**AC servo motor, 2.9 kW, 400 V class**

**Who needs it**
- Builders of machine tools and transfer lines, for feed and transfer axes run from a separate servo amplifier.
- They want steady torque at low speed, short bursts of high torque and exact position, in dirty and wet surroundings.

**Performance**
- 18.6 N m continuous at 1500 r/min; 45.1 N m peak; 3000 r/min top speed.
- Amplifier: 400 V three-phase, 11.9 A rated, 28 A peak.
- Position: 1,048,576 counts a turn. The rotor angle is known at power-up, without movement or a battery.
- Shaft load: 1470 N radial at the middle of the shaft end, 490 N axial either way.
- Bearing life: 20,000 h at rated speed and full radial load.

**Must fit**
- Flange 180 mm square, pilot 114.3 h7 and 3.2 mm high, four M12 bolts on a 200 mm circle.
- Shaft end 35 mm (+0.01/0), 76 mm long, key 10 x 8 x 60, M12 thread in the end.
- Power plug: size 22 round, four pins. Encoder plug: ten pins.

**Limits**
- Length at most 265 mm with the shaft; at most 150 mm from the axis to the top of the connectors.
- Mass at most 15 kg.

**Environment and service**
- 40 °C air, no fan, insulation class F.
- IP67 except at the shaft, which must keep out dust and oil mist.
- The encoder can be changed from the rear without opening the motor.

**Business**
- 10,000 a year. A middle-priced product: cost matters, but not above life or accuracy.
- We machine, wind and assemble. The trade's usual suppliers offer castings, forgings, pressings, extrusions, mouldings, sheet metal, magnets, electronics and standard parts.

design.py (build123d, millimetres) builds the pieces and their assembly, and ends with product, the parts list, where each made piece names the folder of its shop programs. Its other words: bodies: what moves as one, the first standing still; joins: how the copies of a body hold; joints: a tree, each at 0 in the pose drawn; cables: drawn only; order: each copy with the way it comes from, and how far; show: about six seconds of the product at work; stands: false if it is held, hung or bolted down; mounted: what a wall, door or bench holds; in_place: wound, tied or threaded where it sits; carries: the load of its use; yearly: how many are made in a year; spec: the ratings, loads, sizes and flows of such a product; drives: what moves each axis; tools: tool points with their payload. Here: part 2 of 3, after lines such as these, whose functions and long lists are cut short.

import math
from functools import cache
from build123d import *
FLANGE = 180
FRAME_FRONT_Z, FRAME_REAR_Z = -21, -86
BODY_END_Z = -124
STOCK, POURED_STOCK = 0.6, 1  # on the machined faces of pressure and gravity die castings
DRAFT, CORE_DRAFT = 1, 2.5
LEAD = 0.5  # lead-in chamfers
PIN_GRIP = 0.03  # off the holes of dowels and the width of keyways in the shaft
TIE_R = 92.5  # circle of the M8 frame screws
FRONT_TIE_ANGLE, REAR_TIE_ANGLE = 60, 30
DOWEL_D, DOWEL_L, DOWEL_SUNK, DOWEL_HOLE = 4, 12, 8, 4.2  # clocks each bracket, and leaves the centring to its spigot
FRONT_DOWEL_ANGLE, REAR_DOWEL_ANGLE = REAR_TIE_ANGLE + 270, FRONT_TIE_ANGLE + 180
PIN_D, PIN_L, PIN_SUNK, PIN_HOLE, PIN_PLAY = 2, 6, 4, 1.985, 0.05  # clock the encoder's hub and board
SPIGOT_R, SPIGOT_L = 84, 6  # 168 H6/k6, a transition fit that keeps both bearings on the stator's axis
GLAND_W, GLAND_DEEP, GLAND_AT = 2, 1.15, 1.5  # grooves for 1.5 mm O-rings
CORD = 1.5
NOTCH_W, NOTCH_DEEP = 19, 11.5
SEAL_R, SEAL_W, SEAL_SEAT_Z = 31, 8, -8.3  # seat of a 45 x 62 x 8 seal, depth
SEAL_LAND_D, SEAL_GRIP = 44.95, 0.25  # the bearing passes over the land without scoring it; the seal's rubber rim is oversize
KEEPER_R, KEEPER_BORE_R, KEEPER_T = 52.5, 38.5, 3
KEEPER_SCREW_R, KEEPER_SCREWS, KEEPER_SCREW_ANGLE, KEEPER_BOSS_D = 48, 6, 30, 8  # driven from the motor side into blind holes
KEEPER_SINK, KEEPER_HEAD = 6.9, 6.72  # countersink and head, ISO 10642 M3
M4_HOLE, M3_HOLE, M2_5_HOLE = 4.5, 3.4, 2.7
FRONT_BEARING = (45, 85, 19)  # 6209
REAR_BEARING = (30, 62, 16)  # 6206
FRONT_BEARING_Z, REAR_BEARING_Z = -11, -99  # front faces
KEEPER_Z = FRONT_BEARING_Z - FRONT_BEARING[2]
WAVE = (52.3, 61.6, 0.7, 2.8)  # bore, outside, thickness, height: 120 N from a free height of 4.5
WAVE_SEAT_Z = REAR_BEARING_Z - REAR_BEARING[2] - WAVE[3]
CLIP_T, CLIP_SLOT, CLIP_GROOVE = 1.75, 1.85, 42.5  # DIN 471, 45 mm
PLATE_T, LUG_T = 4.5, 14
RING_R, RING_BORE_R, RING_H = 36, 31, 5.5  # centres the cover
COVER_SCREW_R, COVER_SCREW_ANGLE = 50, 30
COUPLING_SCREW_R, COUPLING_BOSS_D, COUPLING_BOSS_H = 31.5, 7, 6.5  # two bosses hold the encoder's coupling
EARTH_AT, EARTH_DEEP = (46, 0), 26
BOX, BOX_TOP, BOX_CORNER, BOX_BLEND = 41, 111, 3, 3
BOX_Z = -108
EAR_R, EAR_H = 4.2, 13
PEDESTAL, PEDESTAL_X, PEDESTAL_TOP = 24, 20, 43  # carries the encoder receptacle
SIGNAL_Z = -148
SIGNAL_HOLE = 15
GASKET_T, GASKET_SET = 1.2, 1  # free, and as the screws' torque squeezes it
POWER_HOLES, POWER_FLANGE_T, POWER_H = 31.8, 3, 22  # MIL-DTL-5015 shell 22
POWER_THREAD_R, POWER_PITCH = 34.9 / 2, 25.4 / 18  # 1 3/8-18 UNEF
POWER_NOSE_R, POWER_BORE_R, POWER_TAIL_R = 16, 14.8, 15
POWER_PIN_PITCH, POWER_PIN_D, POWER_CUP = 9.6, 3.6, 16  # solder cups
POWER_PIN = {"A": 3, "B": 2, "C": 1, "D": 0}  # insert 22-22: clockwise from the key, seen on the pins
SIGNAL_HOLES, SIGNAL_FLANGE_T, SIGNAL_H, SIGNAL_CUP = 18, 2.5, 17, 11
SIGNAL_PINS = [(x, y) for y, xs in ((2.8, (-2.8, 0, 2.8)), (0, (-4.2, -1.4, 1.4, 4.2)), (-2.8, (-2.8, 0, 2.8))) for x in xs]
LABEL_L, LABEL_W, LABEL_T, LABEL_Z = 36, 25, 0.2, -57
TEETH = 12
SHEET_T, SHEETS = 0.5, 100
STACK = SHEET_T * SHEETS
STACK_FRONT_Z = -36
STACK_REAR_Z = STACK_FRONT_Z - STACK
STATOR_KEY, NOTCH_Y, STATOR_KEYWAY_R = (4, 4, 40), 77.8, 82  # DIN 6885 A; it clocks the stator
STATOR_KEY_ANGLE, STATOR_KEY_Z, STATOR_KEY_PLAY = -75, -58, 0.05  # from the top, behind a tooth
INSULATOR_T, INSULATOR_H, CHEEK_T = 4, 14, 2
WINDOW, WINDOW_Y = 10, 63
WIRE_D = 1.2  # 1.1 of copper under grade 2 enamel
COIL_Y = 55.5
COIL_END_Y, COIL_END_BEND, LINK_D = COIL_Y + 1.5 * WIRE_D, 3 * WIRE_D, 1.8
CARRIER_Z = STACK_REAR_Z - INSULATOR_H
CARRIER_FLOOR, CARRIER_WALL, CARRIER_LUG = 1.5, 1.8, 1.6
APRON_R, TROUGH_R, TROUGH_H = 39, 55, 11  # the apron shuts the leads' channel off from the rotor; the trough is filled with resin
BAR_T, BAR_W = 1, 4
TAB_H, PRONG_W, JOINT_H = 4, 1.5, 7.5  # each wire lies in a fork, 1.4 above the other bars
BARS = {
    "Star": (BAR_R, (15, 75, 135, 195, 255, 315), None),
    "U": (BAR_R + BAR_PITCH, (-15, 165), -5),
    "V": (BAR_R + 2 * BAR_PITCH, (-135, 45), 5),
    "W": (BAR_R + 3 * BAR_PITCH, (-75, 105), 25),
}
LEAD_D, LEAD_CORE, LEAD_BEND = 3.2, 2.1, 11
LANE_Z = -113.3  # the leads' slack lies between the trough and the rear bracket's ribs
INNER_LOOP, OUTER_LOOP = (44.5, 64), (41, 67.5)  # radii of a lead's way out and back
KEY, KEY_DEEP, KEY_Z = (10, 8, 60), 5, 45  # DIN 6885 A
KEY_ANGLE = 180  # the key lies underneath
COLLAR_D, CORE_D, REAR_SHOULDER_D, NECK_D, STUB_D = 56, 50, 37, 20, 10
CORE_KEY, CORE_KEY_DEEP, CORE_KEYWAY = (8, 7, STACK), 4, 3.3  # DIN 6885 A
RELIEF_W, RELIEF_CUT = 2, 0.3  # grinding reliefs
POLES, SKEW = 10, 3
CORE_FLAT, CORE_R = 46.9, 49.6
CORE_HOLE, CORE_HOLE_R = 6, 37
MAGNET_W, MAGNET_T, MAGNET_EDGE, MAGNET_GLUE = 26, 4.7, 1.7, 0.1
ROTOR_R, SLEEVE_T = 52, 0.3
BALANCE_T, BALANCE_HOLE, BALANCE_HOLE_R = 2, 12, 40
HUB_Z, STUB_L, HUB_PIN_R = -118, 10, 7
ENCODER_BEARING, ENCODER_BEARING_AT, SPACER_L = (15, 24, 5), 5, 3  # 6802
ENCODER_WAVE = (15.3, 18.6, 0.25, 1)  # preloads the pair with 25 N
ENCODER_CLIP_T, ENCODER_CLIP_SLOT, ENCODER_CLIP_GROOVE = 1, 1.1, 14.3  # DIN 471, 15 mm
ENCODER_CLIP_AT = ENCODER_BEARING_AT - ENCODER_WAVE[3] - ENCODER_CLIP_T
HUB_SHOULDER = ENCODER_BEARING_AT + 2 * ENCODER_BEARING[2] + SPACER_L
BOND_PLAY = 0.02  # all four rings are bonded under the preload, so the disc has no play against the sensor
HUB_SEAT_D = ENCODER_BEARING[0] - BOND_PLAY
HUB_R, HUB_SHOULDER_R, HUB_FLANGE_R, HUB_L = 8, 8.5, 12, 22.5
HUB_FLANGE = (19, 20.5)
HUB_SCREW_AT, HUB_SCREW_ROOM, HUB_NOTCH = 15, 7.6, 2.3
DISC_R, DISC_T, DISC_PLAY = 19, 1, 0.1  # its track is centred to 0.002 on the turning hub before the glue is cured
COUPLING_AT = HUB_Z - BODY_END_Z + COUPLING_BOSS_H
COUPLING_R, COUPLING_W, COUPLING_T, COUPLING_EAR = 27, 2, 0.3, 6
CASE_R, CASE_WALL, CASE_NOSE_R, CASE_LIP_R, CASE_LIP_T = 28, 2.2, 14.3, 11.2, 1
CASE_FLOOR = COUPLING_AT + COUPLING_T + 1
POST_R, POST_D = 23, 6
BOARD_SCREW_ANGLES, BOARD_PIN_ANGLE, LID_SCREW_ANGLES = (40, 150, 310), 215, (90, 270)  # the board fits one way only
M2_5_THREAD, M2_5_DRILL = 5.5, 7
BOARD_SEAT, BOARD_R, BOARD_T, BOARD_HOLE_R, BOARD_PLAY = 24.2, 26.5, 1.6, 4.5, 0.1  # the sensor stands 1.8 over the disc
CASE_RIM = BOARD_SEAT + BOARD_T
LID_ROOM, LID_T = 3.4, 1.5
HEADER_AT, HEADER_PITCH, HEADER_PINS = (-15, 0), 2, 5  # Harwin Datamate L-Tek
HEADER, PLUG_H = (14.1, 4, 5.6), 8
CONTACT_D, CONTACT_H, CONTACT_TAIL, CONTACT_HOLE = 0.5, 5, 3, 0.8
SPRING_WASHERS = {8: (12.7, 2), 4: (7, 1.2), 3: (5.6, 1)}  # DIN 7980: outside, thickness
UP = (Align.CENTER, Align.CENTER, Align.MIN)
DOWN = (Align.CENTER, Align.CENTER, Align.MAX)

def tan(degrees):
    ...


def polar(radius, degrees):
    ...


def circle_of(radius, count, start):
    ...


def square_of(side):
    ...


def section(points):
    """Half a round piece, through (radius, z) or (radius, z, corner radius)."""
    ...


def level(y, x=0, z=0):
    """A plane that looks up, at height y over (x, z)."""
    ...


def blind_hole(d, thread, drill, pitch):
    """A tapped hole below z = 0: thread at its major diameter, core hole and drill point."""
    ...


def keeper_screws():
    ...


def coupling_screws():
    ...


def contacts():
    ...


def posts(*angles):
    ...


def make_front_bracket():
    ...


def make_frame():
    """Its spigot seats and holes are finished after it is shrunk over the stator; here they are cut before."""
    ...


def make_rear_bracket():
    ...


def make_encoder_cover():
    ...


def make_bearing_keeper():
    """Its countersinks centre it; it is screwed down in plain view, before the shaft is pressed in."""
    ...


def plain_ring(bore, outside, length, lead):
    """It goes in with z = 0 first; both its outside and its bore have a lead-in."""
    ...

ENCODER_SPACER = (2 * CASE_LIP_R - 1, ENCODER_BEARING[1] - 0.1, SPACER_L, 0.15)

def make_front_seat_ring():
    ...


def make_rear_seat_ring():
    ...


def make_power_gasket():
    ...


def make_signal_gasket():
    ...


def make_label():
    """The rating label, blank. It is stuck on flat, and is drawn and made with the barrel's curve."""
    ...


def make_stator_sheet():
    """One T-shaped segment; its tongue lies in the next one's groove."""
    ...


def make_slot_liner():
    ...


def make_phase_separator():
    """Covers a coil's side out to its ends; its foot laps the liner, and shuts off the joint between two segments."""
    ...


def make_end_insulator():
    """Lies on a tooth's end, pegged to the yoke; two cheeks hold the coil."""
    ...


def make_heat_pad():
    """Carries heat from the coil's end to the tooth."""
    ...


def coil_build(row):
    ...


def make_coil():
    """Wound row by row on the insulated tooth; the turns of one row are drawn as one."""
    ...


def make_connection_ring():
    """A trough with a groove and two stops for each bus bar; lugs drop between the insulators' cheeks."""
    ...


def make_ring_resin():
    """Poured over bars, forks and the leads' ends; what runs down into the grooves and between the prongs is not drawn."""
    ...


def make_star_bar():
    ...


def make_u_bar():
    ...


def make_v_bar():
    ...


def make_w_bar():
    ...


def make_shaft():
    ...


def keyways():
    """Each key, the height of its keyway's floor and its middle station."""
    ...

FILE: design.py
def make_rotor_sheet():
    """The flats lie half the skew off the keyway, so a stack that is turned over gives the second row."""
    with BuildPart() as sheet:
        with BuildSketch():
            Circle(CORE_R)
            with PolarLocations(CORE_FLAT, POLES, 90 + SKEW / 2):
                Rectangle(MAGNET_T, MAGNET_W + 0.2, align=(Align.MIN, Align.CENTER), mode=Mode.SUBTRACT)
            Circle(CORE_D / 2, mode=Mode.SUBTRACT)
            RectangleRounded(CORE_KEY[0] + 0.04, CORE_D / 2 + CORE_KEYWAY, 0.3, align=(Align.CENTER, Align.MIN), mode=Mode.SUBTRACT)
            with PolarLocations(CORE_HOLE_R, POLES // 2, -90):
                Circle(CORE_HOLE / 2, mode=Mode.SUBTRACT)
        extrude(amount=SHEET_T)
    return sheet.part


def make_magnet():
    half = MAGNET_W / 2
    with BuildPart() as magnet:
        with BuildSketch():
            with BuildLine():
                Polyline((-half, MAGNET_EDGE), (-half, 0), (half, 0), (half, MAGNET_EDGE))
                ThreePointArc((half, MAGNET_EDGE), (0, MAGNET_T), (-half, MAGNET_EDGE))
            make_face()
        extrude(amount=STACK / 2)
    return magnet.part


def make_balance_ring():
    """Its holes take balancing compound."""
    with BuildPart() as ring:
        with BuildSketch():
            Circle(ROTOR_R - SLEEVE_T - 0.05)
            Circle(CORE_D / 2 + 0.1, mode=Mode.SUBTRACT)
            with PolarLocations(BALANCE_HOLE_R, 12):
                Circle(BALANCE_HOLE / 2, mode=Mode.SUBTRACT)
        extrude(amount=BALANCE_T)
    return ring.part


def make_magnet_sleeve():
    """Glass tape, wound over the bonded magnets under tension and cured; it follows their crowns and is drawn round."""
    with BuildPart() as sleeve:
        with BuildSketch():
            Circle(ROTOR_R)
            Circle(ROTOR_R - SLEEVE_T, mode=Mode.SUBTRACT)
        extrude(amount=STACK + 2 * BALANCE_T)
    return sleeve.part


# ================================================================ encoder (drawn with +z to the motor's rear)
def make_encoder_hub():
    bore, deep, (low, high) = STUB_D / 2, STUB_L + LEAD, HUB_FLANGE
    seat, groove = HUB_SEAT_D / 2, ENCODER_CLIP_AT + ENCODER_CLIP_SLOT
    with BuildPart() as hub:
        revolve(section([
            (bore + LEAD, 0), (seat - LEAD, 0), (seat, LEAD),
            (seat, ENCODER_CLIP_AT), (ENCODER_CLIP_GROOVE / 2, ENCODER_CLIP_AT), (ENCODER_CLIP_GROOVE / 2, groove), (seat, groove),
            (seat, HUB_SHOULDER - 1), (seat - RELIEF_CUT, HUB_SHOULDER - 1), (seat - RELIEF_CUT, HUB_SHOULDER),
            (HUB_SHOULDER_R, HUB_SHOULDER), (HUB_SHOULDER_R, low), (HUB_FLANGE_R, low), (HUB_FLANGE_R, high), (HUB_R, high), (HUB_R, HUB_L - LEAD), (HUB_R - LEAD, HUB_L),
            (HUB_SCREW_ROOM / 2, HUB_L), (HUB_SCREW_ROOM / 2, HUB_SCREW_AT), (M4_HOLE / 2, HUB_SCREW_AT), (M4_HOLE / 2, deep), (bore, deep), (bore, LEAD),
        ]), Axis.Z)
        with Locations((0, HUB_PIN_R)):  # takes the shaft's pin, so the stored zero survives a refit
            Box(PIN_D + PIN_PLAY, HUB_PIN_R, HUB_NOTCH, align=UP, mode=Mode.SUBTRACT)
    return hub.part


def make_encoder_spacer():
    return plain_ring(*ENCODER_SPACER)


def make_code_disc():
    with BuildPart() as disc:
        revolve(section([(HUB_R + 0.4, 0), (DISC_R, 0), (DISC_R, DISC_T), (HUB_R + DISC_PLAY, DISC_T), (HUB_R + DISC_PLAY, 0.3)]), Axis.Z)
    return disc.part


@cache
def case_casting():
    nose, floor, top = ENCODER_BEARING_AT - CASE_LIP_T, CASE_FLOOR + CASE_WALL, CASE_RIM + STOCK
    seat_r, inner = ENCODER_BEARING[1] / 2, BOARD_R - LEAD
    with BuildPart() as casting:
        revolve(section([
            (CASE_LIP_R - STOCK, nose), (CASE_NOSE_R, nose), (CASE_NOSE_R + 0.3, CASE_FLOOR, 0.8), (CASE_R - 0.3, CASE_FLOOR, 1), (CASE_R, top), (inner, top), (inner - 0.5, floor, 0.8),
            (CASE_NOSE_R + 0.3, floor, 0.8), (CASE_NOSE_R, HUB_SHOULDER), (seat_r - 0.25, HUB_SHOULDER), (seat_r - 0.8, ENCODER_BEARING_AT + STOCK), (CASE_LIP_R - 0.4, ENCODER_BEARING_AT + STOCK),
        ]), Axis.Z)
        # posts under the board, and two pads for the coupling
        with BuildSketch(Plane.XY.offset(floor - 1)):
            for angle in (*BOARD_SCREW_ANGLES, BOARD_PIN_ANGLE, *LID_SCREW_ANGLES):
                with PolarLocations(POST_R + 0.5, 1, angle):
                    SlotCenterToCenter(1, POST_D + 0.8)
        extrude(amount=BOARD_SEAT + STOCK - floor + 1, taper=CORE_DRAFT)
        with Locations([(x, y, CASE_FLOOR) for x, y in posts(*LID_SCREW_ANGLES)]):
            Cone(POST_D / 2, POST_D / 2 + 0.2, CASE_FLOOR - COUPLING_AT - COUPLING_T, align=DOWN)
    return casting.part


def case_bore():
    """What is turned in one chucking, from the rim to the nose, as (radius, z): the board's seat and the bearings' seat."""
    seat_r, rebate = (ENCODER_BEARING[1] + BOND_PLAY) / 2, BOARD_R + BOARD_PLAY
    return [
        (rebate + 0.3, CASE_RIM), (rebate, CASE_RIM - 0.3), (rebate, BOARD_SEAT), (seat_r + LEAD, BOARD_SEAT), (seat_r + LEAD, HUB_SHOULDER), (seat_r, HUB_SHOULDER - LEAD),
        (seat_r, ENCODER_BEARING_AT), (CASE_LIP_R, ENCODER_BEARING_AT), (CASE_LIP_R, ENCODER_BEARING_AT - 2 * CASE_LIP_T),
    ]


def make_encoder_case():
    with BuildPart() as case:
        add(case_casting())
        revolve(section([(0, CASE_RIM + 1), (CASE_R + 1, CASE_RIM + 1), (CASE_R + 1, CASE_RIM), *case_bore(), (0, case_bore()[-1][1])]), Axis.Z, mode=Mode.SUBTRACT)
        with Locations([(x, y, BOARD_SEAT) for x, y in posts(*BOARD_SCREW_ANGLES)]):
            add(blind_hole(2.5, M2_5_THREAD, M2_5_DRILL, 0.45), mode=Mode.SUBTRACT)
        with Locations(posts(*LID_SCREW_ANGLES)):  # the coupling's screws enter these from the front
            Hole(2.5 / 2)
        with Locations((*polar(POST_R, BOARD_PIN_ANGLE), BOARD_SEAT)):
            Cylinder(PIN_HOLE / 2, PIN_SUNK, align=DOWN, mode=Mode.SUBTRACT)
    return case.part


def make_encoder_coupling():
    """A flat spring ring, stiff about the axis and soft along and across it; two ears go to the bracket, two to the case."""
    with BuildPart() as spring:
        with BuildSketch() as flat:
            Circle(COUPLING_R + COUPLING_W / 2)
            Circle(COUPLING_R - COUPLING_W / 2, mode=Mode.SUBTRACT)
            for radius, angle, hole in ((COUPLING_SCREW_R, 0, M3_HOLE), (POST_R, LID_SCREW_ANGLES[0], M2_5_HOLE)):
                with PolarLocations(radius, 2, angle):
                    Circle(COUPLING_EAR / 2)
                    with Locations(((COUPLING_R - radius) / 2, 0)):
                        Rectangle(abs(COUPLING_R - radius), COUPLING_EAR)
                    Circle(hole / 2, mode=Mode.SUBTRACT)
            fillet([v for v in flat.vertices() if abs(abs(math.hypot(v.X, v.Y) - COUPLING_R) - COUPLING_W / 2) < 0.001], 1)
        extrude(amount=COUPLING_T)
    return spring.part


def make_encoder_board():
    with BuildPart() as board:
        with BuildSketch():
            Circle(BOARD_R)
            Circle(BOARD_HOLE_R, mode=Mode.SUBTRACT)
            with Locations(posts(*BOARD_SCREW_ANGLES, *LID_SCREW_ANGLES)):
                Circle(M2_5_HOLE / 2, mode=Mode.SUBTRACT)
            with Locations(posts(BOARD_PIN_ANGLE)):
                Circle((PIN_D + 2 * PIN_PLAY) / 2, mode=Mode.SUBTRACT)
            with Locations(HEADER_AT), Locations(contacts()):
                Circle(CONTACT_HOLE / 2, mode=Mode.SUBTRACT)
        extrude(amount=BOARD_T)
    return board.part


def make_encoder_lid():
    """It has screws of its own, and holds nothing else."""
    top, inner = LID_ROOM + LID_T, CASE_R - LID_T
    with BuildPart() as lid:
        revolve(section([(0, top), (CASE_R - 0.2, top, 1.5), (CASE_R, 0), (inner, 0), (inner - 0.15, LID_ROOM, 0.5), (0, LID_ROOM)]), Axis.Z)
        with Locations(posts(*LID_SCREW_ANGLES)):
            Cone(POST_D / 2 - 0.8, POST_D / 2 - 0.7, LID_ROOM, align=UP)
            Cone(M2_5_HOLE / 2 + 0.15, M2_5_HOLE / 2 + 0.05, top, align=UP, mode=Mode.SUBTRACT)
        with BuildSketch(Plane.XY.offset(LID_ROOM)):
            with Locations(HEADER_AT):
                RectangleRounded(HEADER[0] + 2, HEADER[1] + 2, 1)
        extrude(amount=LID_T, mode=Mode.SUBTRACT)
    return lid.part


# ================================================================ bought parts
def make_encoder_header():
    length, width, height = HEADER
    with BuildPart() as header:
        Box(length, width, height, align=UP)
        with Locations((0, 0, 1.5)):
            Box(length - 1.2, width - 1, height, align=UP, mode=Mode.SUBTRACT)
            with Locations((0, width / 2)):  # keying slot
                Box(length / 2, 2, height, align=UP, mode=Mode.SUBTRACT)
        with Locations(contacts()):
            Hole(CONTACT_D / 2)
    return header.part


def make_header_pin():
    with BuildPart() as pin:
        with Locations((0, 0, -CONTACT_TAIL)):
            Cylinder(CONTACT_D / 2, CONTACT_TAIL + CONTACT_H, align=UP)
    return pin.part


def make_encoder_plug():
    length, width, _ = HEADER
    with BuildPart() as plug:
        with Locations((0, 0, 1.5)):
            Box(length - 1.2, width - 1 + PIN_GRIP, PLUG_H - 1.5, align=UP)
            with Locations((0, width / 2 - 0.5)):
                Box(length / 2 - 0.2, 1, PLUG_H - 1.5, align=UP)
        with Locations((0, 0, PLUG_H)):
            Box(length, width, 1, align=DOWN)
            with Locations(contacts()):
                CounterBoreHole(CONTACT_D / 2, 0.6, PLUG_H - CONTACT_H)
    return plug.part


def retaining_rib(radius):
    """Holds an insert in its shell, or a pin in its insert."""
    with BuildPart() as rib:
        with Locations((0, 0, -4)):
            Cylinder(radius + 0.4, 2)
    return rib.part


def make_power_shell():
    """The coupling thread is drawn as rings."""
    crest, root, start = POWER_THREAD_R, POWER_THREAD_R - 0.8, POWER_FLANGE_T + 1.5
    thread = [(r, start + POWER_PITCH * (k + f)) for k in range(10) for r, f in ((root, 0.06), (crest, 0.44), (crest, 0.56), (root, 0.94))]
    with BuildPart() as shell:
        with BuildSketch():
            RectangleRounded(BOX, BOX, BOX_CORNER)
        extrude(amount=POWER_FLANGE_T)
        fillet(shell.edges().group_by(Axis.Z)[-1], 0.5)
        revolve(section([(0, -9), (POWER_TAIL_R, -9), (POWER_TAIL_R, 0), (root, 0), *thread, (POWER_NOSE_R, thread[-1][1] + 0.5), (POWER_NOSE_R, POWER_H, 0.4), (0, POWER_H)]), Axis.Z)
        Hole(POWER_BORE_R - 1)
        add(retaining_rib(POWER_BORE_R - 1), mode=Mode.SUBTRACT)
        with Locations((0, 0, start)):
            Cylinder(POWER_BORE_R, POWER_H, align=UP, mode=Mode.SUBTRACT)
            with Locations((POWER_BORE_R - 0.4, 0)):  # key
                Box(2, 2.2, POWER_H - start - 2, align=UP)
        with Locations(square_of(POWER_HOLES)):
            Hole(3.2 / 2)
    return shell.part


def make_power_insert():
    with BuildPart() as insert:
        with Locations((0, 0, -9)):
            Cylinder(POWER_BORE_R - 1, 9 + POWER_FLANGE_T + 1.5, align=UP)
        add(retaining_rib(POWER_BORE_R - 1))
        with Locations(square_of(POWER_PIN_PITCH)):
            Hole(POWER_PIN_D / 2)
            add(retaining_rib(POWER_PIN_D / 2), mode=Mode.SUBTRACT)
    return insert.part


def make_power_pin():
    r, tip = POWER_PIN_D / 2, POWER_H - 2.5
    with BuildPart() as pin:
        revolve(section([(0, tip), (r, tip, r - 0.1), (r, -9), (r + 0.7, -9), (r + 0.7, -POWER_CUP), (r, -POWER_CUP), (r, 3 - POWER_CUP), (0, 3 - POWER_CUP)]), Axis.Z)
        add(retaining_rib(r))
    return pin.part


def make_signal_shell():
    tail = SIGNAL_HOLE / 2 - 0.5
    with BuildPart() as shell:
        with BuildSketch():
            RectangleRounded(PEDESTAL, PEDESTAL, 1.5)
        extrude(amount=SIGNAL_FLANGE_T)
        revolve(section([(0, -7), (tail, -7), (tail, 0), (9, 0), (9, 8), (8.2, 9), (8.2, 11), (9, 12), (9, SIGNAL_H - 1), (8.2, SIGNAL_H), (0, SIGNAL_H)]), Axis.Z)
        Hole(tail - 1)
        add(retaining_rib(tail - 1), mode=Mode.SUBTRACT)
        with Locations((0, 0, 5)):
            Cylinder(tail, SIGNAL_H, align=UP, mode=Mode.SUBTRACT)
            with Locations((tail, 0)):  # key
                Box(1.6, 1.6, SIGNAL_H - 7, align=UP)
        with Locations(square_of(SIGNAL_HOLES)):
            Hole(2.7 / 2)
    return shell.part


def make_signal_insert():
    with BuildPart() as insert:
        with Locations((0, 0, -7)):
            Cylinder(SIGNAL_HOLE / 2 - 1.5, 12, align=UP)
        add(retaining_rib(SIGNAL_HOLE / 2 - 1.5))
        with Locations(SIGNAL_PINS):
            Hole(0.5)
            add(retaining_rib(0.5), mode=Mode.SUBTRACT)
    return insert.part


def make_signal_pin():
    with BuildPart() as pin:
        revolve(section([(0, SIGNAL_H - 4), (0.5, SIGNAL_H - 4, 0.4), (0.5, -7), (0.8, -7), (0.8, -SIGNAL_CUP), (0, -SIGNAL_CUP)]), Axis.Z)
        add(retaining_rib(0.5))
    return pin.part


def ball_track(bore, outside):
    """Pitch radius and ball radius."""
    return (bore + outside) / 4, 0.15 * (outside - bore)


def inner_ring(bore, outside, width):
    """With the balls as one piece and no cage."""
    (pitch, ball), corner = ball_track(bore, outside), min(1, width / 16)
    with BuildPart() as ring:
        revolve(section([(bore / 2, 0, corner), (pitch - 0.6 * ball, 0), (pitch - 0.6 * ball, width), (bore / 2, width, corner)]), Axis.Z)
        with Locations((0, 0, width / 2)), PolarLocations(pitch, 9, 20):
            Sphere(ball)
    return ring.part


def outer_ring(bore, outside, width):
    """With both seals or shields."""
    (pitch, ball), corner = ball_track(bore, outside), min(1, width / 16)
    r, land, lip, face, back = outside / 2, pitch + 0.6 * ball, pitch - 0.6 * ball + 0.1, 0.04 * width, 0.1 * width
    seals = [(land, width - face), (lip, width - face), (lip, width - back), (land, width - back), (land, back), (lip, back), (lip, face), (land, face)]
    with BuildPart() as ring:
        revolve(section([(land, 0), (r, 0, corner), (r, width, corner), (land, width), *seals]), Axis.Z)
        with Locations((0, 0, width / 2)):
            Torus(pitch, ball + 0.02, mode=Mode.SUBTRACT)
    return ring.part


def make_encoder_bearing_inner():
    return inner_ring(*ENCODER_BEARING)


def make_encoder_bearing_outer():
    return outer_ring(*ENCODER_BEARING)


def make_front_bearing_inner():
    return inner_ring(*FRONT_BEARING)


def make_front_bearing_outer():
    return outer_ring(*FRONT_BEARING)


def make_rear_bearing_inner():
    return inner_ring(*REAR_BEARING)


def make_rear_bearing_outer():
    return outer_ring(*REAR_BEARING)


def make_shaft_seal():
    """Air side on z = 0; rim and lip have their free sizes."""
    r, w = FRONT_BEARING[0] / 2, SEAL_W
    ring = [(0.93, 0), (1, 0.1), (1, 0.9), (0.93, 1), (0.76, 1), (0.72, 0.95), (0.72, 0.28)]
    lip = [(0.3, 0.28), (0.25, 0.42), (0.3, 0.56), (0.3, 0.76), (0.36, 0.8), (0.36, 0.88), (0.3, 0.95), (0.23, 0.95), (-0.04, 0.72), (0.205, 0.28), (0.22, 0)]
    with BuildPart() as seal:
        revolve(section([(r + a * (SEAL_R + SEAL_GRIP / 2 - r), b * w) for a, b in ring] + [(r + a * w, b * w) for a, b in lip]), Axis.Z)
        with Locations((0, 0, 0.66 * w)):
            Torus(r + 0.34 * w, 0.07 * w)  # garter spring
    return seal.part


def wave_washer(bore, outside, thick, height):
    wave, turns = (height - thick) / 2, [math.radians(10 * k) for k in range(36)]
    rims = [Edge.make_spline([(d / 2 * math.cos(a), d / 2 * math.sin(a), wave + wave * math.cos(3 * a)) for a in turns], periodic=True) for d in (bore, outside)]
    with BuildPart() as washer:
        extrude(Face.make_surface_from_curves(*rims), amount=thick, dir=(0, 0, 1))
    return washer.part


def make_wave_washer():
    return wave_washer(*WAVE)


def make_encoder_wave_washer():
    return wave_washer(*ENCODER_WAVE)


def circlip(groove, thick, back, lug, wide, gap, hole):
    inner = groove / 2
    across = (gap + wide) / 2
    with BuildPart() as clip:
        with BuildSketch() as flat:
            with Locations((0, 0.2 * back)):
                Circle(inner + 0.8 * back)
            with Locations((-across, -0.6 * inner), (across, -0.6 * inner)):
                Rectangle(wide, inner + lug, align=(Align.CENTER, Align.MAX))
            Circle(inner + lug, mode=Mode.INTERSECT)
            Circle(inner, mode=Mode.SUBTRACT)
            Rectangle(gap, inner + 2 * lug, align=(Align.CENTER, Align.MAX), mode=Mode.SUBTRACT)
            fillet(flat.vertices(), 0.15 * back)
            down = math.sqrt((inner + lug - hole) ** 2 - across**2)
            with Locations((-across, -down), (across, -down)):
                Circle(hole / 2, mode=Mode.SUBTRACT)
        extrude(amount=thick)
    return clip.part


def make_circlip():
    return circlip(CLIP_GROOVE, CLIP_T, 4.7, 6.7, 5, 5.6, 2.5)


def make_encoder_circlip():
    return circlip(ENCODER_CLIP_GROOVE, ENCODER_CLIP_T, 2.2, 3.6, 3.4, 3.3, 1.7)


def parallel_key(width, height, length):
    with BuildPart() as key:
        with BuildSketch():
            SlotOverall(length, width)
        extrude(amount=height)
        chamfer(key.edges().group_by(Axis.Z)[0] + key.edges().group_by(Axis.Z)[-1], 0.3)
    return key.part


def make_output_key():
    return parallel_key(*KEY)


def make_core_key():
    return parallel_key(*CORE_KEY)


def make_stator_key():
    return parallel_key(*STATOR_KEY)


def make_earth_terminal():
    palm, thick, tube, end = 8, 1.6, 4.2, 14
    with BuildPart() as lug:
        with BuildSketch():
            Circle(palm / 2)
            Rectangle(palm / 2, palm, align=(Align.MIN, Align.CENTER))
            Circle(4.3 / 2, mode=Mode.SUBTRACT)
        extrude(amount=thick)
        for x, size in ((palm / 2, (palm, thick, 0.3)), (end / 2, (tube, tube, tube / 2 - 0.02))):
            with BuildSketch(Plane.YZ.offset(x)):
                with Locations((0, size[1] / 2)):
                    RectangleRounded(*size)
        loft()
        with BuildSketch(Plane.YZ.offset(end / 2)):
            with Locations((0, tube / 2)):
                Circle(tube / 2)
                Circle(1.3, mode=Mode.SUBTRACT)
        extrude(amount=end / 2)
    return lug.part


def o_ring(bore):
    with BuildPart() as ring:
        Torus((bore + CORD) / 2, CORD / 2)
    return ring.part


def make_frame_o_ring():
    return o_ring(2 * (SPIGOT_R - CORD))


def make_cover_o_ring():
    return o_ring(2 * RING_R)


def dowel_pin(d, length, edge):
    with BuildPart() as pin:
        Cylinder(d / 2, length, align=UP)
        chamfer(pin.edges().filter_by(GeomType.CIRCLE), edge)
    return pin.part


def make_dowel():
    return dowel_pin(DOWEL_D, DOWEL_L, 0.3)


def make_encoder_pin():
    return dowel_pin(PIN_D, PIN_L, 0.2)


def make_keeper_screw():
    d, length = 3, 10
    with BuildPart() as screw:
        revolve(section([(0, 0), (KEEPER_HEAD / 2, 0), (d / 2, (d - KEEPER_HEAD) / 2), (d / 2, 0.1 * d - length), (0.4 * d, -length), (0, -length)]), Axis.Z)
        with BuildSketch():
            RegularPolygon(1, 6, major_radius=False)
        extrude(amount=-1.3, mode=Mode.SUBTRACT)
    return screw.part


def cap_screw(d, length):
    head, socket = {8: (13, 6), 4: (7, 3), 3: (5.5, 2.5), 2.5: (4.5, 2)}[d]
    with BuildPart() as screw:
        revolve(section([(0, d), (0.45 * head, d), (head / 2, 0.9 * d), (head / 2, 0), (d / 2, 0), (d / 2, 0.1 * d - length), (0.4 * d, -length), (0, -length)]), Axis.Z)
        with BuildSketch(Plane.XY.offset(d)):
            RegularPolygon(socket / 2, 6, major_radius=False)
        extrude(amount=-0.55 * d, mode=Mode.SUBTRACT)
    return screw.part


def pan_screw(d, length):
    head, high = {3: (5.6, 2.4), 2.5: (5, 2.1)}[d]
    with BuildPart() as screw:
        revolve(section([(0, high), (head / 2, high, 0.55 * high), (head / 2, 0), (d / 2, 0), (d / 2, 0.1 * d - length), (0.4 * d, -length), (0, -length)]), Axis.Z)
        with Locations((0, 0, high)), PolarLocations(0, 2, angular_range=180):
            Box(d, 0.22 * d, 0.6 * high, align=DOWN, mode=Mode.SUBTRACT)
    return screw.part


def spring_washer(d):
    outside, thick = SPRING_WASHERS[d]
    with BuildPart() as washer:
        Cylinder(outside / 2, thick, align=UP)
        Hole(outside / 2 - thick)
        with Locations(Location((outside / 2, 0, thick / 2), (30, 0, 0))):
            Box(outside / 2, 0.12 * thick + 0.1, 4 * thick, mode=Mode.SUBTRACT)
    return washer.part


# ================================================================ places
MOTOR = Location(Plane(origin=(0, 0, FLANGE / 2), x_dir=(0, 1, 0), z_dir=(1, 0, 0)))
BACK = Rot(0, 180, 0)  # turns a piece to face the rear


def at(z, xy=(0, 0), turn=0):
    return MOTOR * Pos(*xy, z) * Rot(0, 0, turn)


def on_rotor(z, turn=0):
    return at(z, turn=KEY_ANGLE + turn)


TOOTH_ANGLES = [360 / TEETH * (k - 0.5) for k in range(TEETH)]
STACK_MIDDLE_Z = STACK_FRONT_Z - STACK / 2
TOOTH_ENDS = [at(z, turn=a) * way for a in TOOTH_ANGLES for z, way in ((STACK_FRONT_Z, Rot()), (STACK_REAR_Z, BACK))]
ENCODER = at(HUB_Z) * BACK
HUB = on_rotor(HUB_Z) * BACK
POWER = MOTOR * level(BOX_TOP + GASKET_SET, z=BOX_Z).location
SIGNAL = MOTOR * level(PEDESTAL_TOP + GASKET_SET, PEDESTAL_X, SIGNAL_Z).location
FRAME_SEATS = [at(-NOTCH_DEEP, p) for p in circle_of(TIE_R, 4, FRONT_TIE_ANGLE)] + [at(FRAME_REAR_Z - LUG_T, p) * BACK for p in circle_of(TIE_R, 4, REAR_TIE_ANGLE)]
COVER_SEATS = [at(BODY_END_Z - EAR_H, p) * BACK for p in circle_of(COVER_SCREW_R, 4, COVER_SCREW_ANGLE)]
POWER_SEATS = [POWER * Pos(*p, POWER_FLANGE_T) for p in square_of(POWER_HOLES)]
KEEPER = at(KEEPER_Z) * BACK

KEEPER_SEATS = [KEEPER * Pos(*p, KEEPER_T - (KEEPER_SINK - KEEPER_HEAD) / 2) for p in keeper_screws()]
COUPLING_SEATS = [ENCODER * Pos(*p, COUPLING_AT + COUPLING_T) for p in coupling_screws()]
CASE_SEATS = [ENCODER * Pos(*p, CASE_RIM) for p in posts(*BOARD_SCREW_ANGLES)] + [ENCODER * Pos(*p, COUPLING_AT) * BACK for p in posts(*LID_SCREW_ANGLES)]
ENCODER_BEARINGS = [ENCODER * Pos(0, 0, z) for z in (ENCODER_BEARING_AT, HUB_SHOULDER - ENCODER_BEARING[2])]
EARTH_SEAT = at(FRAME_REAR_Z - EARTH_DEEP, EARTH_AT, -90)
BOARD_TOP = ENCODER * Pos(*HEADER_AT, CASE_RIM)

if __name__ == "__main__":
    stator_sheet, rotor_sheet, magnet = make_stator_sheet(), make_rotor_sheet(), make_magnet()
    liner, separator, insulator, heat_pad, coil = make_slot_liner(), make_phase_separator(), make_end_insulator(), make_heat_pad(), make_coil()
    ring, dowel, frame_o_ring = make_balance_ring(), make_dowel(), make_frame_o_ring()
    power_pin, signal_pin, encoder_pin, keeper_screw = make_power_pin(), make_signal_pin(), make_encoder_pin(), make_keeper_screw()
    encoder_inner, encoder_outer, header_pin = make_encoder_bearing_inner(), make_encoder_bearing_outer(), make_header_pin()
    washer = {d: spring_washer(d) for d in SPRING_WASHERS}
    over = {d: Pos(0, 0, thick) for d, (_, thick) in SPRING_WASHERS.items()}
    keys = [on_rotor(0) * level(y, z=z).location * Rot(0, 0, 90) for _, y, z in keyways()]
    bars = at(CARRIER_Z - CARRIER_FLOOR)
    assembly = Compound(children=[
        at(0) * make_front_bracket(),  # Front bracket-1
        at(FRAME_FRONT_Z) * make_frame(),  # Frame-1
        at(FRAME_REAR_Z) * make_rear_bracket(),  # Rear bracket-1
        at(BODY_END_Z) * make_encoder_cover(),  # Encoder cover-1
        at(LABEL_Z) * make_label(),  # Label-1
        KEEPER * make_bearing_keeper(),  # Bearing keeper-1
        at(FRONT_BEARING_Z) * BACK * make_front_seat_ring(),  # Front seat ring-1
        at(WAVE_SEAT_Z) * make_rear_seat_ring(),  # Rear seat ring-1
        *[at(STACK_REAR_Z + SHEET_T * k, turn=a) * stator_sheet for a in TOOTH_ANGLES for k in range(SHEETS)],  # Stator sheet
        at(STATOR_KEY_Z, turn=STATOR_KEY_ANGLE) * level(NOTCH_Y).location * Rot(0, 0, 90) * make_stator_key(),  # Stator key-1
        *[at(STACK_MIDDLE_Z, turn=a) * way * liner for a in TOOTH_ANGLES for way in (Rot(), BACK)],  # Slot liner
        *[at(STACK_MIDDLE_Z, turn=a) * way * separator for a in TOOTH_ANGLES for way in (Rot(), BACK)],  # Phase separator
        *[end * insulator for end in TOOTH_ENDS],  # End insulator
        *[end * Pos(0, WINDOW_Y) * heat_pad for end in TOOTH_ENDS],  # Heat pad
        *[at(STACK_MIDDLE_Z, turn=a) * coil for a in TOOTH_ANGLES],  # Coil
        at(CARRIER_Z) * make_connection_ring(),  # Connection ring-1
        at(CARRIER_Z) * make_ring_resin(),  # Ring resin-1
        bars * make_star_bar(),  # Star bar-1
        bars * make_u_bar(),  # U bar-1
        bars * make_v_bar(),  # V bar-1
        bars * make_w_bar(),  # W bar-1
        on_rotor(0) * make_shaft(),  # Shaft-1
        keys[0] * make_output_key(),  # Output key-1
        keys[1] * make_core_key(),  # Core key-1
        *[on_rotor(STACK_FRONT_Z - SHEET_T * (k + 1)) * rotor_sheet for k in range(SHEETS // 2)],  # Rotor sheet
        *[on_rotor(STACK_MIDDLE_Z - SHEET_T * k) * BACK * rotor_sheet for k in range(SHEETS // 2)],  # Rotor sheet
        *[on_rotor(z, skew + 360 / POLES * k) * Pos(0, CORE_FLAT + MAGNET_GLUE) * magnet for z, skew in ((STACK_MIDDLE_Z, SKEW / 2), (STACK_REAR_Z, -SKEW / 2)) for k in range(POLES)],  # Magnet
        *[on_rotor(z) * ring for z in (STACK_FRONT_Z, STACK_REAR_Z - BALANCE_T)],  # Balance ring
        on_rotor(STACK_REAR_Z - BALANCE_T) * make_magnet_sleeve(),  # Magnet sleeve-1
        at(KEEPER_Z) * make_front_bearing_inner(),  # Front bearing inner-1
        at(KEEPER_Z) * make_front_bearing_outer(),  # Front bearing outer-1
        at(REAR_BEARING_Z) * BACK * make_rear_bearing_inner(),  # Rear bearing inner-1
        at(REAR_BEARING_Z) * BACK * make_rear_bearing_outer(),  # Rear bearing outer-1
        at(FRONT_BEARING_Z) * make_circlip(),  # Circlip-1
        at(WAVE_SEAT_Z) * make_wave_washer(),  # Wave washer-1
        at(SEAL_SEAT_Z + SEAL_W) * BACK * make_shaft_seal(),  # Shaft seal-1
        at(FRAME_FRONT_Z - GLAND_AT - GLAND_W / 2) * frame_o_ring,  # Frame O-ring-1
        at(FRAME_REAR_Z + GLAND_AT + GLAND_W / 2) * frame_o_ring,  # Frame O-ring-2
        at(BODY_END_Z - GLAND_AT - GLAND_W / 2) * make_cover_o_ring(),  # Cover O-ring-1
        at(FRAME_FRONT_Z - DOWEL_SUNK, polar(TIE_R, FRONT_DOWEL_ANGLE)) * dowel,  # Dowel-1
        at(FRAME_REAR_Z + DOWEL_SUNK, polar(TIE_R, REAR_DOWEL_ANGLE)) * BACK * dowel,  # Dowel-2
        HUB * Pos(0, HUB_PIN_R, -PIN_SUNK) * encoder_pin,  # Encoder pin-1
        ENCODER * Pos(*polar(POST_R, BOARD_PIN_ANGLE), BOARD_SEAT - PIN_SUNK) * encoder_pin,  # Encoder pin-2
        HUB * make_encoder_hub(),  # Encoder hub-1
        HUB * Pos(0, 0, HUB_FLANGE[1]) * make_code_disc(),  # Code disc-1
        HUB * Pos(0, 0, HUB_SCREW_AT) * cap_screw(4, 12),  # Hub screw-1
        HUB * Pos(0, 0, ENCODER_CLIP_AT) * make_encoder_circlip(),  # Encoder circlip-1
        HUB * Pos(0, 0, ENCODER_CLIP_AT + ENCODER_CLIP_T) * make_encoder_wave_washer(),  # Encoder wave washer-1
        *[place * encoder_inner for place in ENCODER_BEARINGS],  # Encoder bearing inner
        *[place * encoder_outer for place in ENCODER_BEARINGS],  # Encoder bearing outer
        ENCODER_BEARINGS[0] * Pos(0, 0, ENCODER_BEARING[2]) * make_encoder_spacer(),  # Encoder spacer-1
        ENCODER * make_encoder_case(),  # Encoder case-1
        ENCODER * Pos(0, 0, COUPLING_AT) * make_encoder_coupling(),  # Encoder coupling-1
        ENCODER * Pos(0, 0, BOARD_SEAT) * make_encoder_board(),  # Encoder board-1
        BOARD_TOP * make_encoder_header(),  # Encoder header-1
        *[BOARD_TOP * Pos(*p) * header_pin for p in contacts()],  # Header pin
        BOARD_TOP * make_encoder_plug(),  # Encoder plug-1
        ENCODER * Pos(0, 0, CASE_RIM) * make_encoder_lid(),  # Encoder lid-1
        POWER * Pos(0, 0, -GASKET_SET) * make_power_gasket(),  # Power gasket-1
        POWER * make_power_shell(),  # Power shell-1
        POWER * make_power_insert(),  # Power insert-1
        *[POWER * Pos(*p) * power_pin for p in square_of(POWER_PIN_PITCH)],  # Power pin
        SIGNAL * Pos(0, 0, -GASKET_SET) * make_signal_gasket(),  # Signal gasket-1
        SIGNAL * make_signal_shell(),  # Signal shell-1
        SIGNAL * make_signal_insert(),  # Signal insert-1
        *[SIGNAL * Pos(*p) * signal_pin for p in SIGNAL_PINS],  # Signal pin
        EARTH_SEAT * make_earth_terminal(),  # Earth terminal-1
        *[seat * washer[8] for seat in FRAME_SEATS],  # Washer M8
        EARTH_SEAT * Pos(0, 0, 1.6) * washer[4],  # Washer M4-1
        *[seat * washer[3] for seat in POWER_SEATS + COVER_SEATS + COUPLING_SEATS],  # Washer M3
        *[seat * over[8] * cap_screw(8, 30) for seat in FRAME_SEATS],  # Frame screw
        *[seat * over[3] * cap_screw(3, 20) for seat in COVER_SEATS],  # Cover screw
        *[seat * over[3] * pan_screw(3, 12) for seat in POWER_SEATS],  # Power screw
        *[SIGNAL * Pos(*p, SIGNAL_FLANGE_T) * pan_screw(2.5, 8) for p in square_of(SIGNAL_HOLES)],  # Signal screw
        *[seat * keeper_screw for seat in KEEPER_SEATS],  # Keeper screw
        *[seat * cap_screw(2.5, 6) for seat in CASE_SEATS],  # Case screw
        *[seat * over[3] * cap_screw(3, 8) for seat in COUPLING_SEATS],  # Coupling screw
        *[ENCODER * Pos(*p, CASE_RIM + LID_ROOM + LID_T) * pan_screw(2.5, 10) for p in posts(*LID_SCREW_ANGLES)],  # Lid screw
        EARTH_SEAT * Pos(0, 0, 1.6) * over[4] * cap_screw(4, 8),  # Earth screw-1
    ])


# ================================================================ wiring
def wire(d, finish, *stations):
    """A lead through (place, point, direction) stations."""
    return {"d": d, "finish": finish, "through": [["housing", list((p * Pos(*xyz)).position), list((p * Pos(*way)).position - p.position)] for p, xyz, way in stations]}


def coil_end(angle, bar):
    """From a coil's inner rows up through the connection ring's floor, and across to its fork, where it is fused."""
    tooth, start, joint = at(0, turn=angle), STACK_REAR_Z - INSULATOR_T - coil_build(1), CARRIER_Z - JOINT_H
    way = [((0, COIL_END_Y, start), (0, 0, -1)), ((0, COIL_END_Y, joint + COIL_END_BEND), (0, 0, -1)), ((0, COIL_END_Y + COIL_END_BEND, joint), (0, 1, 0)), ((0, BARS[bar][0], joint), (0, 1, 0))]
    return wire(WIRE_D, "copper", *[(tooth, *station) for station in way])


def coil_link(angle):
    """The wire runs on, in a glass sleeve, from one coil of a pair to the other over the front ends."""
    y, z = COIL_Y + 10.5 * WIRE_D, STACK_FRONT_Z + INSULATOR_T + coil_build(-1) + LINK_D / 2
    return wire(LINK_D, "#efe9d8 plastic", *[(at(0, turn=angle + side * 180 / TEETH), (0, y, z), (-1, 0, 0)) for side in (-1, 1)])


def slack(side, angle, radii, pin):
    """A lead doubles back at this angle, lies over the trough and rises through the box, so the receptacle can be drawn out for soldering."""
    (out, back), cup = radii, square_of(POWER_PIN_PITCH)[POWER_PIN[pin]]
    place, bend = at(0, turn=side * angle), (back - out) / 2
    x = POWER_PIN_PITCH / 2 + (back - INNER_LOOP[1]) * 1.1
    rise = math.degrees(math.asin((x + LEAD_BEND) / (back + LEAD_BEND)))
    way = [(place, (0, out, LANE_Z), (-side, 0, 0)), (place, (-side * bend, out + bend, LANE_Z), (0, 1, 0))]
    way += [(at(0, turn=side * (angle + (rise - angle) * k / 4)), (0, back, LANE_Z), (side, 0, 0)) for k in range(5)]
    return [*way, (MOTOR, (-side * x, (x + LEAD_BEND) / tan(rise), LANE_Z), (0, 1, 0)), (POWER, (*cup, -POWER_CUP), (0, 0, 1))]


def power_lead(bar, pin, angle, radii, colour):
    """Brazed in its fork and cast into the resin; it leaves by a notch into the channel behind the apron."""
    radius, _, lug = BARS[bar]
    side, notch, z = math.copysign(1, lug), TROUGH_R - 1, CARRIER_Z - JOINT_H
    swing = math.degrees(math.atan((notch**2 - radii[0] ** 2) / (2 * radii[0] * notch)))
    way = [(at(0, turn=lug), (0, r, z), (0, -1, 0)) for r in (radius - BAR_T / 2, notch)] + [(at(0, turn=lug + side * swing), (0, radii[0], z), (-side, 0, 0))]
    return wire(LEAD_D, colour, *way, *slack(side, angle, radii, pin))


def earth_lead(pin):
    """From its own screw; it doubles back like the phase leads."""
    return wire(LEAD_D, "green plastic", (EARTH_SEAT, (14, 0, 2.1), (1, 0, 0)), *slack(-1, 132, (EARTH_AT[0] + 2, OUTER_LOOP[1]), pin))


def signal_lead(way, pin, colour):
    """It loops round inside the cover, which can be held aside to reach the plug."""
    r, bend, top = -HEADER_AT[0] - contacts()[way][0], 3.5, CASE_RIM + PLUG_H
    loop = [((-r, 0, z), (0, 0, 1)) for z in (CASE_RIM + CONTACT_H, top)]
    loop += [((-r, -bend, top + bend), (0, -1, 0)), ((0, -r - bend, top + bend), (1, 0, 0)), ((r, -bend, top + bend), (0, 1, 0)), ((0, r - bend, top + bend), (-1, 0, 0))]
    x, y = SIGNAL_PINS[pin]
    down = [((x, y / 2 + 4, -SIGNAL_CUP - 10), (0, -0.4, 1)), ((x, y, -SIGNAL_CUP), (0, 0, 1))]
    return wire(1, colour, *[(ENCODER, *station) for station in loop], *[(SIGNAL, *station) for station in down])


def copies(name, count, first=1):
    return [f"{name}-{first + k}" for k in range(count)]


def one_by_one(names, way, travel):
    return [{"put": [name], "from": way, "travel": travel} for name in names]


def put(names, way=None, travel=None):
    step = {"put": [names] if isinstance(names, str) else names}
    return step | {"from": list(way), "travel": travel} if way else step


def heading(place, *way):
    return list((place * Pos(*way)).position - place.position)


FRONT, REAR, TOP = [1, 0, 0], [-1, 0, 0], [0, 0, 1]
SEGMENTS = [copies("Stator sheet", SHEETS, 1 + SHEETS * k) for k in range(TEETH)]  # each from the rear forwards
CORE = copies("Rotor sheet", SHEETS)
MAGNETS = copies("Magnet", 2 * POLES)
BAR_COPIES = [f"{name} bar-1" for name in BARS]


def wound_segment(k):
    tooth = at(0, turn=TOOTH_ANGLES[k])
    front, rear = 2 * k + 1, 2 * k + 2
    return {"group": f"segment {k + 1}", "steps": [
        put(SEGMENTS[k][0]), *one_by_one(SEGMENTS[k][1:], FRONT, 5),
        put(f"Slot liner-{front}", heading(tooth, 1, 0, 0), 20), put(f"Slot liner-{rear}", heading(tooth, -1, 0, 0), 20),
        put(f"End insulator-{front}", FRONT, 10), put(f"End insulator-{rear}", REAR, 10),
        put(f"Heat pad-{front}", FRONT, 15), put(f"Heat pad-{rear}", REAR, 15),
        {"put": [f"Coil-{k + 1}"], "in_place": "wound"},
        put(f"Phase separator-{front}", heading(tooth, 1, 0, 0), 20), put(f"Phase separator-{rear}", heading(tooth, -1, 0, 0), 20),
    ]}


def wound_pair(k):
    """Two segments are wound with one unbroken wire, a little apart, and are then closed up sideways."""
    aside = heading(at(0, turn=720 / TEETH * k), -1, 0, 0)
    return {"group": f"pair {k + 1}", "steps": [put(f"@segment {2 * k + 1}"), put(f"@segment {2 * k + 2}", aside, 5)]}


def made(folder, material, finish, **more):
    return {"folder": folder, "material": material, "finish": finish, **more}


def bought(name, material, finish, grams, **more):
    return {"bought": name, "material": material, "finish": finish, "grams": grams, **more}


BLACK, SHEET_STEEL, RESIN = "#111114 paint", "electrical steel M400-50A", "PBT-GF30 V0"
FILM, FORMER = "PPSU", "PPS-GF40"  # for class F
POWER_RECEPTACLE = "sealed box receptacle CE05-2A22-22P to MIL-DTL-5015, 4 pins, 46 A, 500 V"
SIGNAL_RECEPTACLE = "box receptacle CM10-R10P, 10 pins, 3 A, 200 V"
BOARD_HEADER = "Harwin Datamate L-Tek header, 5 ways, 3 A, 125 C"
# The C3 clearance leaves room for the press fit and the warmer inner ring; the seals do not rub.
BEARING_6209 = "sealed ball bearing 6209-2RZ C3, 45 x 85 x 19, non-contact seals, polyurea grease for 150 C"
BEARING_6206 = "sealed ball bearing 6206-2RZ C3, 30 x 62 x 16, non-contact seals, polyurea grease for 150 C"
BEARING_6802 = "shielded ball bearing 6802-2Z P5, 15 x 24 x 5, grease for 150 C"

product = {
    "name": "AC servo motor 2.9 kW",
    "yearly": 10000,
    "pieces": {
        "Front bracket": made("front_bracket", "aluminium A356", "aluminium"),
        "Frame": made("frame", "aluminium 6063-T6", BLACK),
        "Rear bracket": made("rear_bracket", "aluminium A380", BLACK),
        "Encoder cover": made("encoder_cover", "aluminium A380", BLACK),
        "Label": made("label", "PET", "white plastic"),
        "Bearing keeper": made("bearing_keeper", "steel DC01", "zinc steel"),
        "Front seat ring": made("front_seat_ring", "steel C45", "bright steel"),
        "Rear seat ring": made("rear_seat_ring", "steel C45", "bright steel"),
        "Stator sheet": made("stator_sheet", SHEET_STEEL, "steel"),
        "Stator key": bought("parallel key DIN6885 A 4 x 4 x 40, steel C45", "steel C45", "bright steel", 5),
        "Slot liner": made("slot_liner", FILM, "#efe9d8 plastic"),
        "Phase separator": made("phase_separator", FILM, "#efe9d8 plastic"),
        "End insulator": made("end_insulator", FORMER, "#d9cba3 plastic"),
        "Heat pad": made("heat_pad", "silicone", "grey rubber"),
        "Coil": bought("enamelled copper winding wire 1.1 mm, grade 2, class 200, for inverter duty, 90 turns", "copper", "copper", 132),
        "Connection ring": made("connection_ring", FORMER, "#d9cba3 plastic"),
        "Ring resin": bought("filled epoxy potting resin, class F, 15 kV/mm", "epoxy resin", "#8a4b1c plastic", 62),
        "Star bar": made("star_bar", "copper", "copper"),
        "U bar": made("u_bar", "copper", "copper"),
        "V bar": made("v_bar", "copper", "copper"),
        "W bar": made("w_bar", "copper", "copper"),
        "Shaft": made("shaft", "steel C45", "bright steel"),
        "Output key": bought("parallel key DIN6885 A 10 x 8 x 60, steel C45", "steel C45", "bright steel", 36),
        "Core key": bought("parallel key DIN6885 A 8 x 7 x 50, steel C45", "steel C45", "bright steel", 21),
        "Rotor sheet": made("rotor_sheet", SHEET_STEEL, "steel"),
        "Magnet": bought("sintered neodymium magnet N38SH, crowned, 26 x 25 x 4.7, nickel plated", "neodymium", "nickel", 18),
        "Balance ring": made("balance_ring", "stainless steel 304", "stainless steel"),
        "Magnet sleeve": bought("resin-impregnated glass banding tape 0.3 mm, class H, wound at 400 N", "glass fibre epoxy", "#d8cf8e plastic", 10),
        "Front bearing inner": bought(BEARING_6209, "bearing steel 100Cr6", "bright steel", 210),
        "Front bearing outer": bought(BEARING_6209, "bearing steel 100Cr6", "bright steel", 210),
        "Rear bearing inner": bought(BEARING_6206, "bearing steel 100Cr6", "bright steel", 95),
        "Rear bearing outer": bought(BEARING_6206, "bearing steel 100Cr6", "bright steel", 105),
        "Circlip": bought("shaft circlip DIN 471 45 x 1.75, groove 42.5 x 1.85", "spring steel", "blackened spring steel", 7.2),
        "Wave washer": bought("wave spring washer for bearing 6206, 61.6 x 52.3 x 0.7, 120 N", "spring steel", "bright steel", 4.6),
        "Shaft seal": bought("rotary shaft seal 45 x 62 x 8, type A, fkm", "rubber FKM", "black rubber", 25),  # its lip is greased at fitting
        "Frame O-ring": {"bought": "ORING 165x1.5"},
        "Cover O-ring": {"bought": "ORING 72x1.5"},
        "Dowel": {"bought": "ISO2338 4x12"},
        "Encoder pin": {"bought": "ISO2338 2x6"},
        "Encoder hub": made("encoder_hub", "stainless steel 303", "stainless steel"),
        "Encoder bearing inner": bought(BEARING_6802, "bearing steel 100Cr6", "bright steel", 3.4),
        "Encoder bearing outer": bought(BEARING_6802, "bearing steel 100Cr6", "bright steel", 4),
        "Encoder spacer": made("encoder_spacer", "aluminium 6061-T6", "aluminium"),
        "Encoder wave washer": bought("wave spring washer 18.6 x 15.3 x 0.25, 25 N", "spring steel", "bright steel", 0.2),
        "Encoder circlip": bought("shaft circlip DIN 471 15 x 1, groove 14.3 x 1.1", "spring steel", "blackened spring steel", 0.7),
        "Code disc": bought("reflective glass code disc 38 x 16.2 x 1, 512 lines and an absolute code track", "glass", "chrome", 2.3),
        "Encoder case": made("encoder_case", "aluminium A380", "aluminium"),
        "Encoder coupling": made("encoder_coupling", "stainless spring steel 301", "stainless steel", flexible=True),
        "Encoder board": made("encoder_board", "FR4", "green"),
        "Encoder header": bought(BOARD_HEADER, "PPS-GF40", "black plastic", 0.4),
        "Header pin": bought(BOARD_HEADER, "phosphor bronze", "gold", 0.014),
        "Encoder plug": bought("Harwin Datamate L-Tek plug with crimp contacts, 5 ways, 3 A, 125 C", "PPS-GF40", "black plastic", 0.5),
        "Encoder lid": made("encoder_lid", RESIN, "black plastic"),
        "Power gasket": made("power_gasket", "rubber NBR", "black rubber"),
        "Power shell": bought(POWER_RECEPTACLE, "aluminium", BLACK, 22),
        "Power insert": bought(POWER_RECEPTACLE, "bakelite", "black plastic", 11),
        "Power pin": bought(POWER_RECEPTACLE, "brass", "silver", 3.3),
        "Signal gasket": made("signal_gasket", "rubber NBR", "black rubber"),
        "Signal shell": bought(SIGNAL_RECEPTACLE, "zinc", BLACK, 18),
        "Signal insert": bought(SIGNAL_RECEPTACLE, "PBT-GF30", "black plastic", 2),
        "Signal pin": bought(SIGNAL_RECEPTACLE, "brass", "gold", 0.2),
        "Earth terminal": bought("bare ring terminal 2.5 mm2, M4", "copper, tinned", "tin", 1.2),
        "Washer M8": bought("spring lock washer M8, DIN 7980, square section, 8.1 x 12.7 x 2", "spring steel", "blackened steel", 1),
        "Washer M4": bought("spring lock washer M4, DIN 7980, square section, 4.1 x 7 x 1.2", "spring steel", "blackened steel", 0.2),
        "Washer M3": bought("spring lock washer M3, DIN 7980, square section, 3.1 x 5.6 x 1", "spring steel", "blackened steel", 0.1),
        "Frame screw": {"bought": "ISO4762 M8x30", "finish": "blackened steel"},  # tightened to 10 N m
        "Cover screw": {"bought": "ISO4762 M3x20", "finish": "blackened steel"},
        "Power screw": {"bought": "ISO7045 M3x12", "finish": "blackened steel"},
        "Signal screw": {"bought": "ISO7045 M2.5x8", "finish": "blackened steel"},
        "Keeper screw": {"bought": "ISO10642 M3x10"},
        "Case screw": {"bought": "ISO4762 M2.5x6"},
        "Coupling screw": {"bought": "ISO4762 M3x8"},
        "Lid screw": {"bought": "ISO7045 M2.5x10"},
        "Hub screw": {"bought": "ISO4762 M4x12"},
        "Earth screw": {"bought": "ISO4762 M4x8"},
    },
    "bodies": {
        "housing": [],
        "rotor": ["Shaft-1", "Output key-1", "Core key-1", *CORE, *MAGNETS, *copies("Balance ring", 2), "Magnet sleeve-1", "Front bearing inner-1",
                  "Rear bearing inner-1", "Circlip-1", "Encoder pin-1", "Encoder hub-1", "Code disc-1", "Hub screw-1", *copies("Encoder bearing inner", 2),
                  "Encoder wave washer-1", "Encoder circlip-1"],
    },
    "joins": [
        # the sheets are bonded into stacks; the wound stator is dipped in class F varnish, whose film is left out like any coat
        *[[a, b, "glue"] for stack in [*SEGMENTS, CORE] for a, b in zip(stack, stack[1:])],
        [SEGMENTS[0][SHEETS // 2], "Frame-1", "press"], ["Stator key-1", "Frame-1", "glue"],
        *[[f"End insulator-{2 * k + 1 + end}", stack[end - 1], "glue"] for k, stack in enumerate(SEGMENTS) for end in (0, 1)],
        *[[f"{name}-{2 * k + 1 + end}", f"Coil-{k + 1}", "glue"] for name in ("Slot liner", "End insulator", "Heat pad") for k in range(TEETH) for end in (0, 1)],
        *[[f"Phase separator-{k + 1}", f"Slot liner-{k + 1}", "glue"] for k in range(2 * TEETH)],
        *[["Connection ring-1", f"End insulator-{2 * k + 2}", "glue"] for k in range(TEETH)],
        *[[piece, "Ring resin-1", "glue"] for piece in ("Connection ring-1", *BAR_COPIES)],
        *[[sheet, "Shaft-1", "press"] for sheet in CORE],
        *[[magnet, CORE[SHEETS // 4 + SHEETS // 2 * (k // POLES)], "glue"] for k, magnet in enumerate(MAGNETS)],
        ["Balance ring-1", CORE[0], "glue"], ["Balance ring-2", CORE[-1], "glue"],
        *[["Magnet sleeve-1", piece, "glue"] for piece in (*MAGNETS, *copies("Balance ring", 2))],
        ["Output key-1", "Shaft-1", "press"], ["Core key-1", "Shaft-1", "press"],
        ["Front bearing inner-1", "Shaft-1", "press"], ["Rear bearing inner-1", "Shaft-1", "press"],
        ["Front seat ring-1", "Front bracket-1", "press"], ["Rear seat ring-1", "Rear bracket-1", "press"],
        ["Circlip-1", "Shaft-1", "snap"], ["Encoder circlip-1", "Encoder hub-1", "snap"],
        ["Encoder pin-1", "Shaft-1", "press"], ["Encoder pin-2", "Encoder case-1", "press"],
        *[[ring, seat, "glue"] for name, seat in (("inner", "Encoder hub-1"), ("outer", "Encoder case-1")) for ring in copies(f"Encoder bearing {name}", 2)],
        ["Shaft seal-1", "Front bracket-1", "press"],
        *[[dowel, "Frame-1", "press"] for dowel in copies("Dowel", 2)],
        ["Code disc-1", "Encoder hub-1", "glue"],
        ["Encoder header-1", "Encoder board-1", "solder"],  # by its five pins
        ["Encoder plug-1", "Encoder header-1", "press"],  # held by its contacts and friction lock
        # thread locker on the screws that have no spring washer
        ["Hub screw-1", "Shaft-1", "glue"], *[[screw, "Front bracket-1", "glue"] for screw in copies("Keeper screw", KEEPER_SCREWS)],
        *[[screw, "Encoder case-1", "glue"] for screw in copies("Case screw", 5) + copies("Lid screw", 2)],
        *[[screw, "Encoder cover-1", "glue"] for screw in copies("Signal screw", 4)],
        ["Label-1", "Frame-1", "glue"],
    ],
    "joints": [{"name": "shaft", "type": "hinge", "on": "housing", "moves": "rotor", "at": list(MOTOR.position), "axis": FRONT}],
    "drives": [{"joint": "shaft", "by": ["Coil-1", "Magnet-1"], "rated": 18.6, "peak": 45.1, "speed": 18000, "brake": False}],
    "tools": [{"on": "Shaft-1", "at": list(at(KEY_Z).position), "payload_kg": 150}],
    # Rails, both from the amplifier in the cabinet, which also holds the fuses, the overload trip and the torque-off circuit:
    #   400 V three-phase, 11.9 A rated and 28 A peak: power pins A, B, C -> 2.5 mm2 leads -> U, V, W bars -> two pairs of coils a phase -> star bar.
    #     The coils of a pair are wound opposite ways, and each pair the other way from the pair across the bore.
    #   Earth: power pin D -> 2.5 mm2 lead -> ring terminal on its own screw in the rear bracket.
    #   5 V, 0.15 A: signal pins -> five-wire harness (5 V, 0 V, data pair, frame ground) -> plug J1 of the encoder board.
    #     The encoder reads its absolute track at rest, so the amplifier has the pole angle at power-up.
    "cables": [
        *[coil_end(angle, bar) for bar, (_, tabs, _) in BARS.items() for angle in tabs],
        *[coil_link(60 * k) for k in range(TEETH // 2)],
        power_lead("U", "A", 38, INNER_LOOP, "red plastic"), power_lead("V", "B", 60, OUTER_LOOP, "white plastic"), power_lead("W", "C", 60, INNER_LOOP, "blue plastic"),
        earth_lead("D"),
        *[signal_lead(way, pin, f"{colour} plastic") for way, (pin, colour) in enumerate(((3, "red"), (0, "black"), (1, "blue"), (2, "white"), (6, "green")))],
    ],
    "order": [
        *[wound_segment(k) for k in range(TEETH)],
        *[wound_pair(k) for k in range(TEETH // 2)],
        {"group": "stator", "steps": [
            put("@pair 1"), *one_by_one([f"@pair {k + 1}" for k in range(1, TEETH // 2)], REAR, 80),
            put("Connection ring-1", REAR, 10), put(BAR_COPIES, REAR, 15), {"put": ["Ring resin-1"], "in_place": "poured"},
            put("Stator key-1", heading(at(0, turn=STATOR_KEY_ANGLE), 0, 1, 0), 10),
        ]},
        {"group": "front end", "steps": [
            put("Front bracket-1"), put("Front seat ring-1", REAR, 25), put(["Front bearing inner-1", "Front bearing outer-1"], REAR, 25),
            put("Bearing keeper-1", REAR, 10), put(copies("Keeper screw", KEEPER_SCREWS), REAR, 15), put("Frame O-ring-1", REAR, 15),
        ]},
        # the shaft is pressed into the front bearing, whose inner ring stands on a tube through the seal's seat
        {"group": "rotor", "steps": [
            put("Shaft-1"), put("Balance ring-1", REAR, 105), put("Core key-1", heading(on_rotor(0), 0, 1, 0), 15),
            *one_by_one(CORE[:SHEETS // 2], REAR, 100), put(MAGNETS[:POLES], REAR, 100),
            *one_by_one(CORE[SHEETS // 2:], REAR, 80), put(MAGNETS[POLES:], REAR, 80),
            put("Balance ring-2", REAR, 50), {"put": ["Magnet sleeve-1"], "in_place": "wound"}, put("Encoder pin-1", REAR, 20),
            put(["Rear bearing inner-1", "Rear bearing outer-1"], REAR, 40), put("@front end", FRONT, 115), put("Circlip-1", FRONT, 95),
        ]},
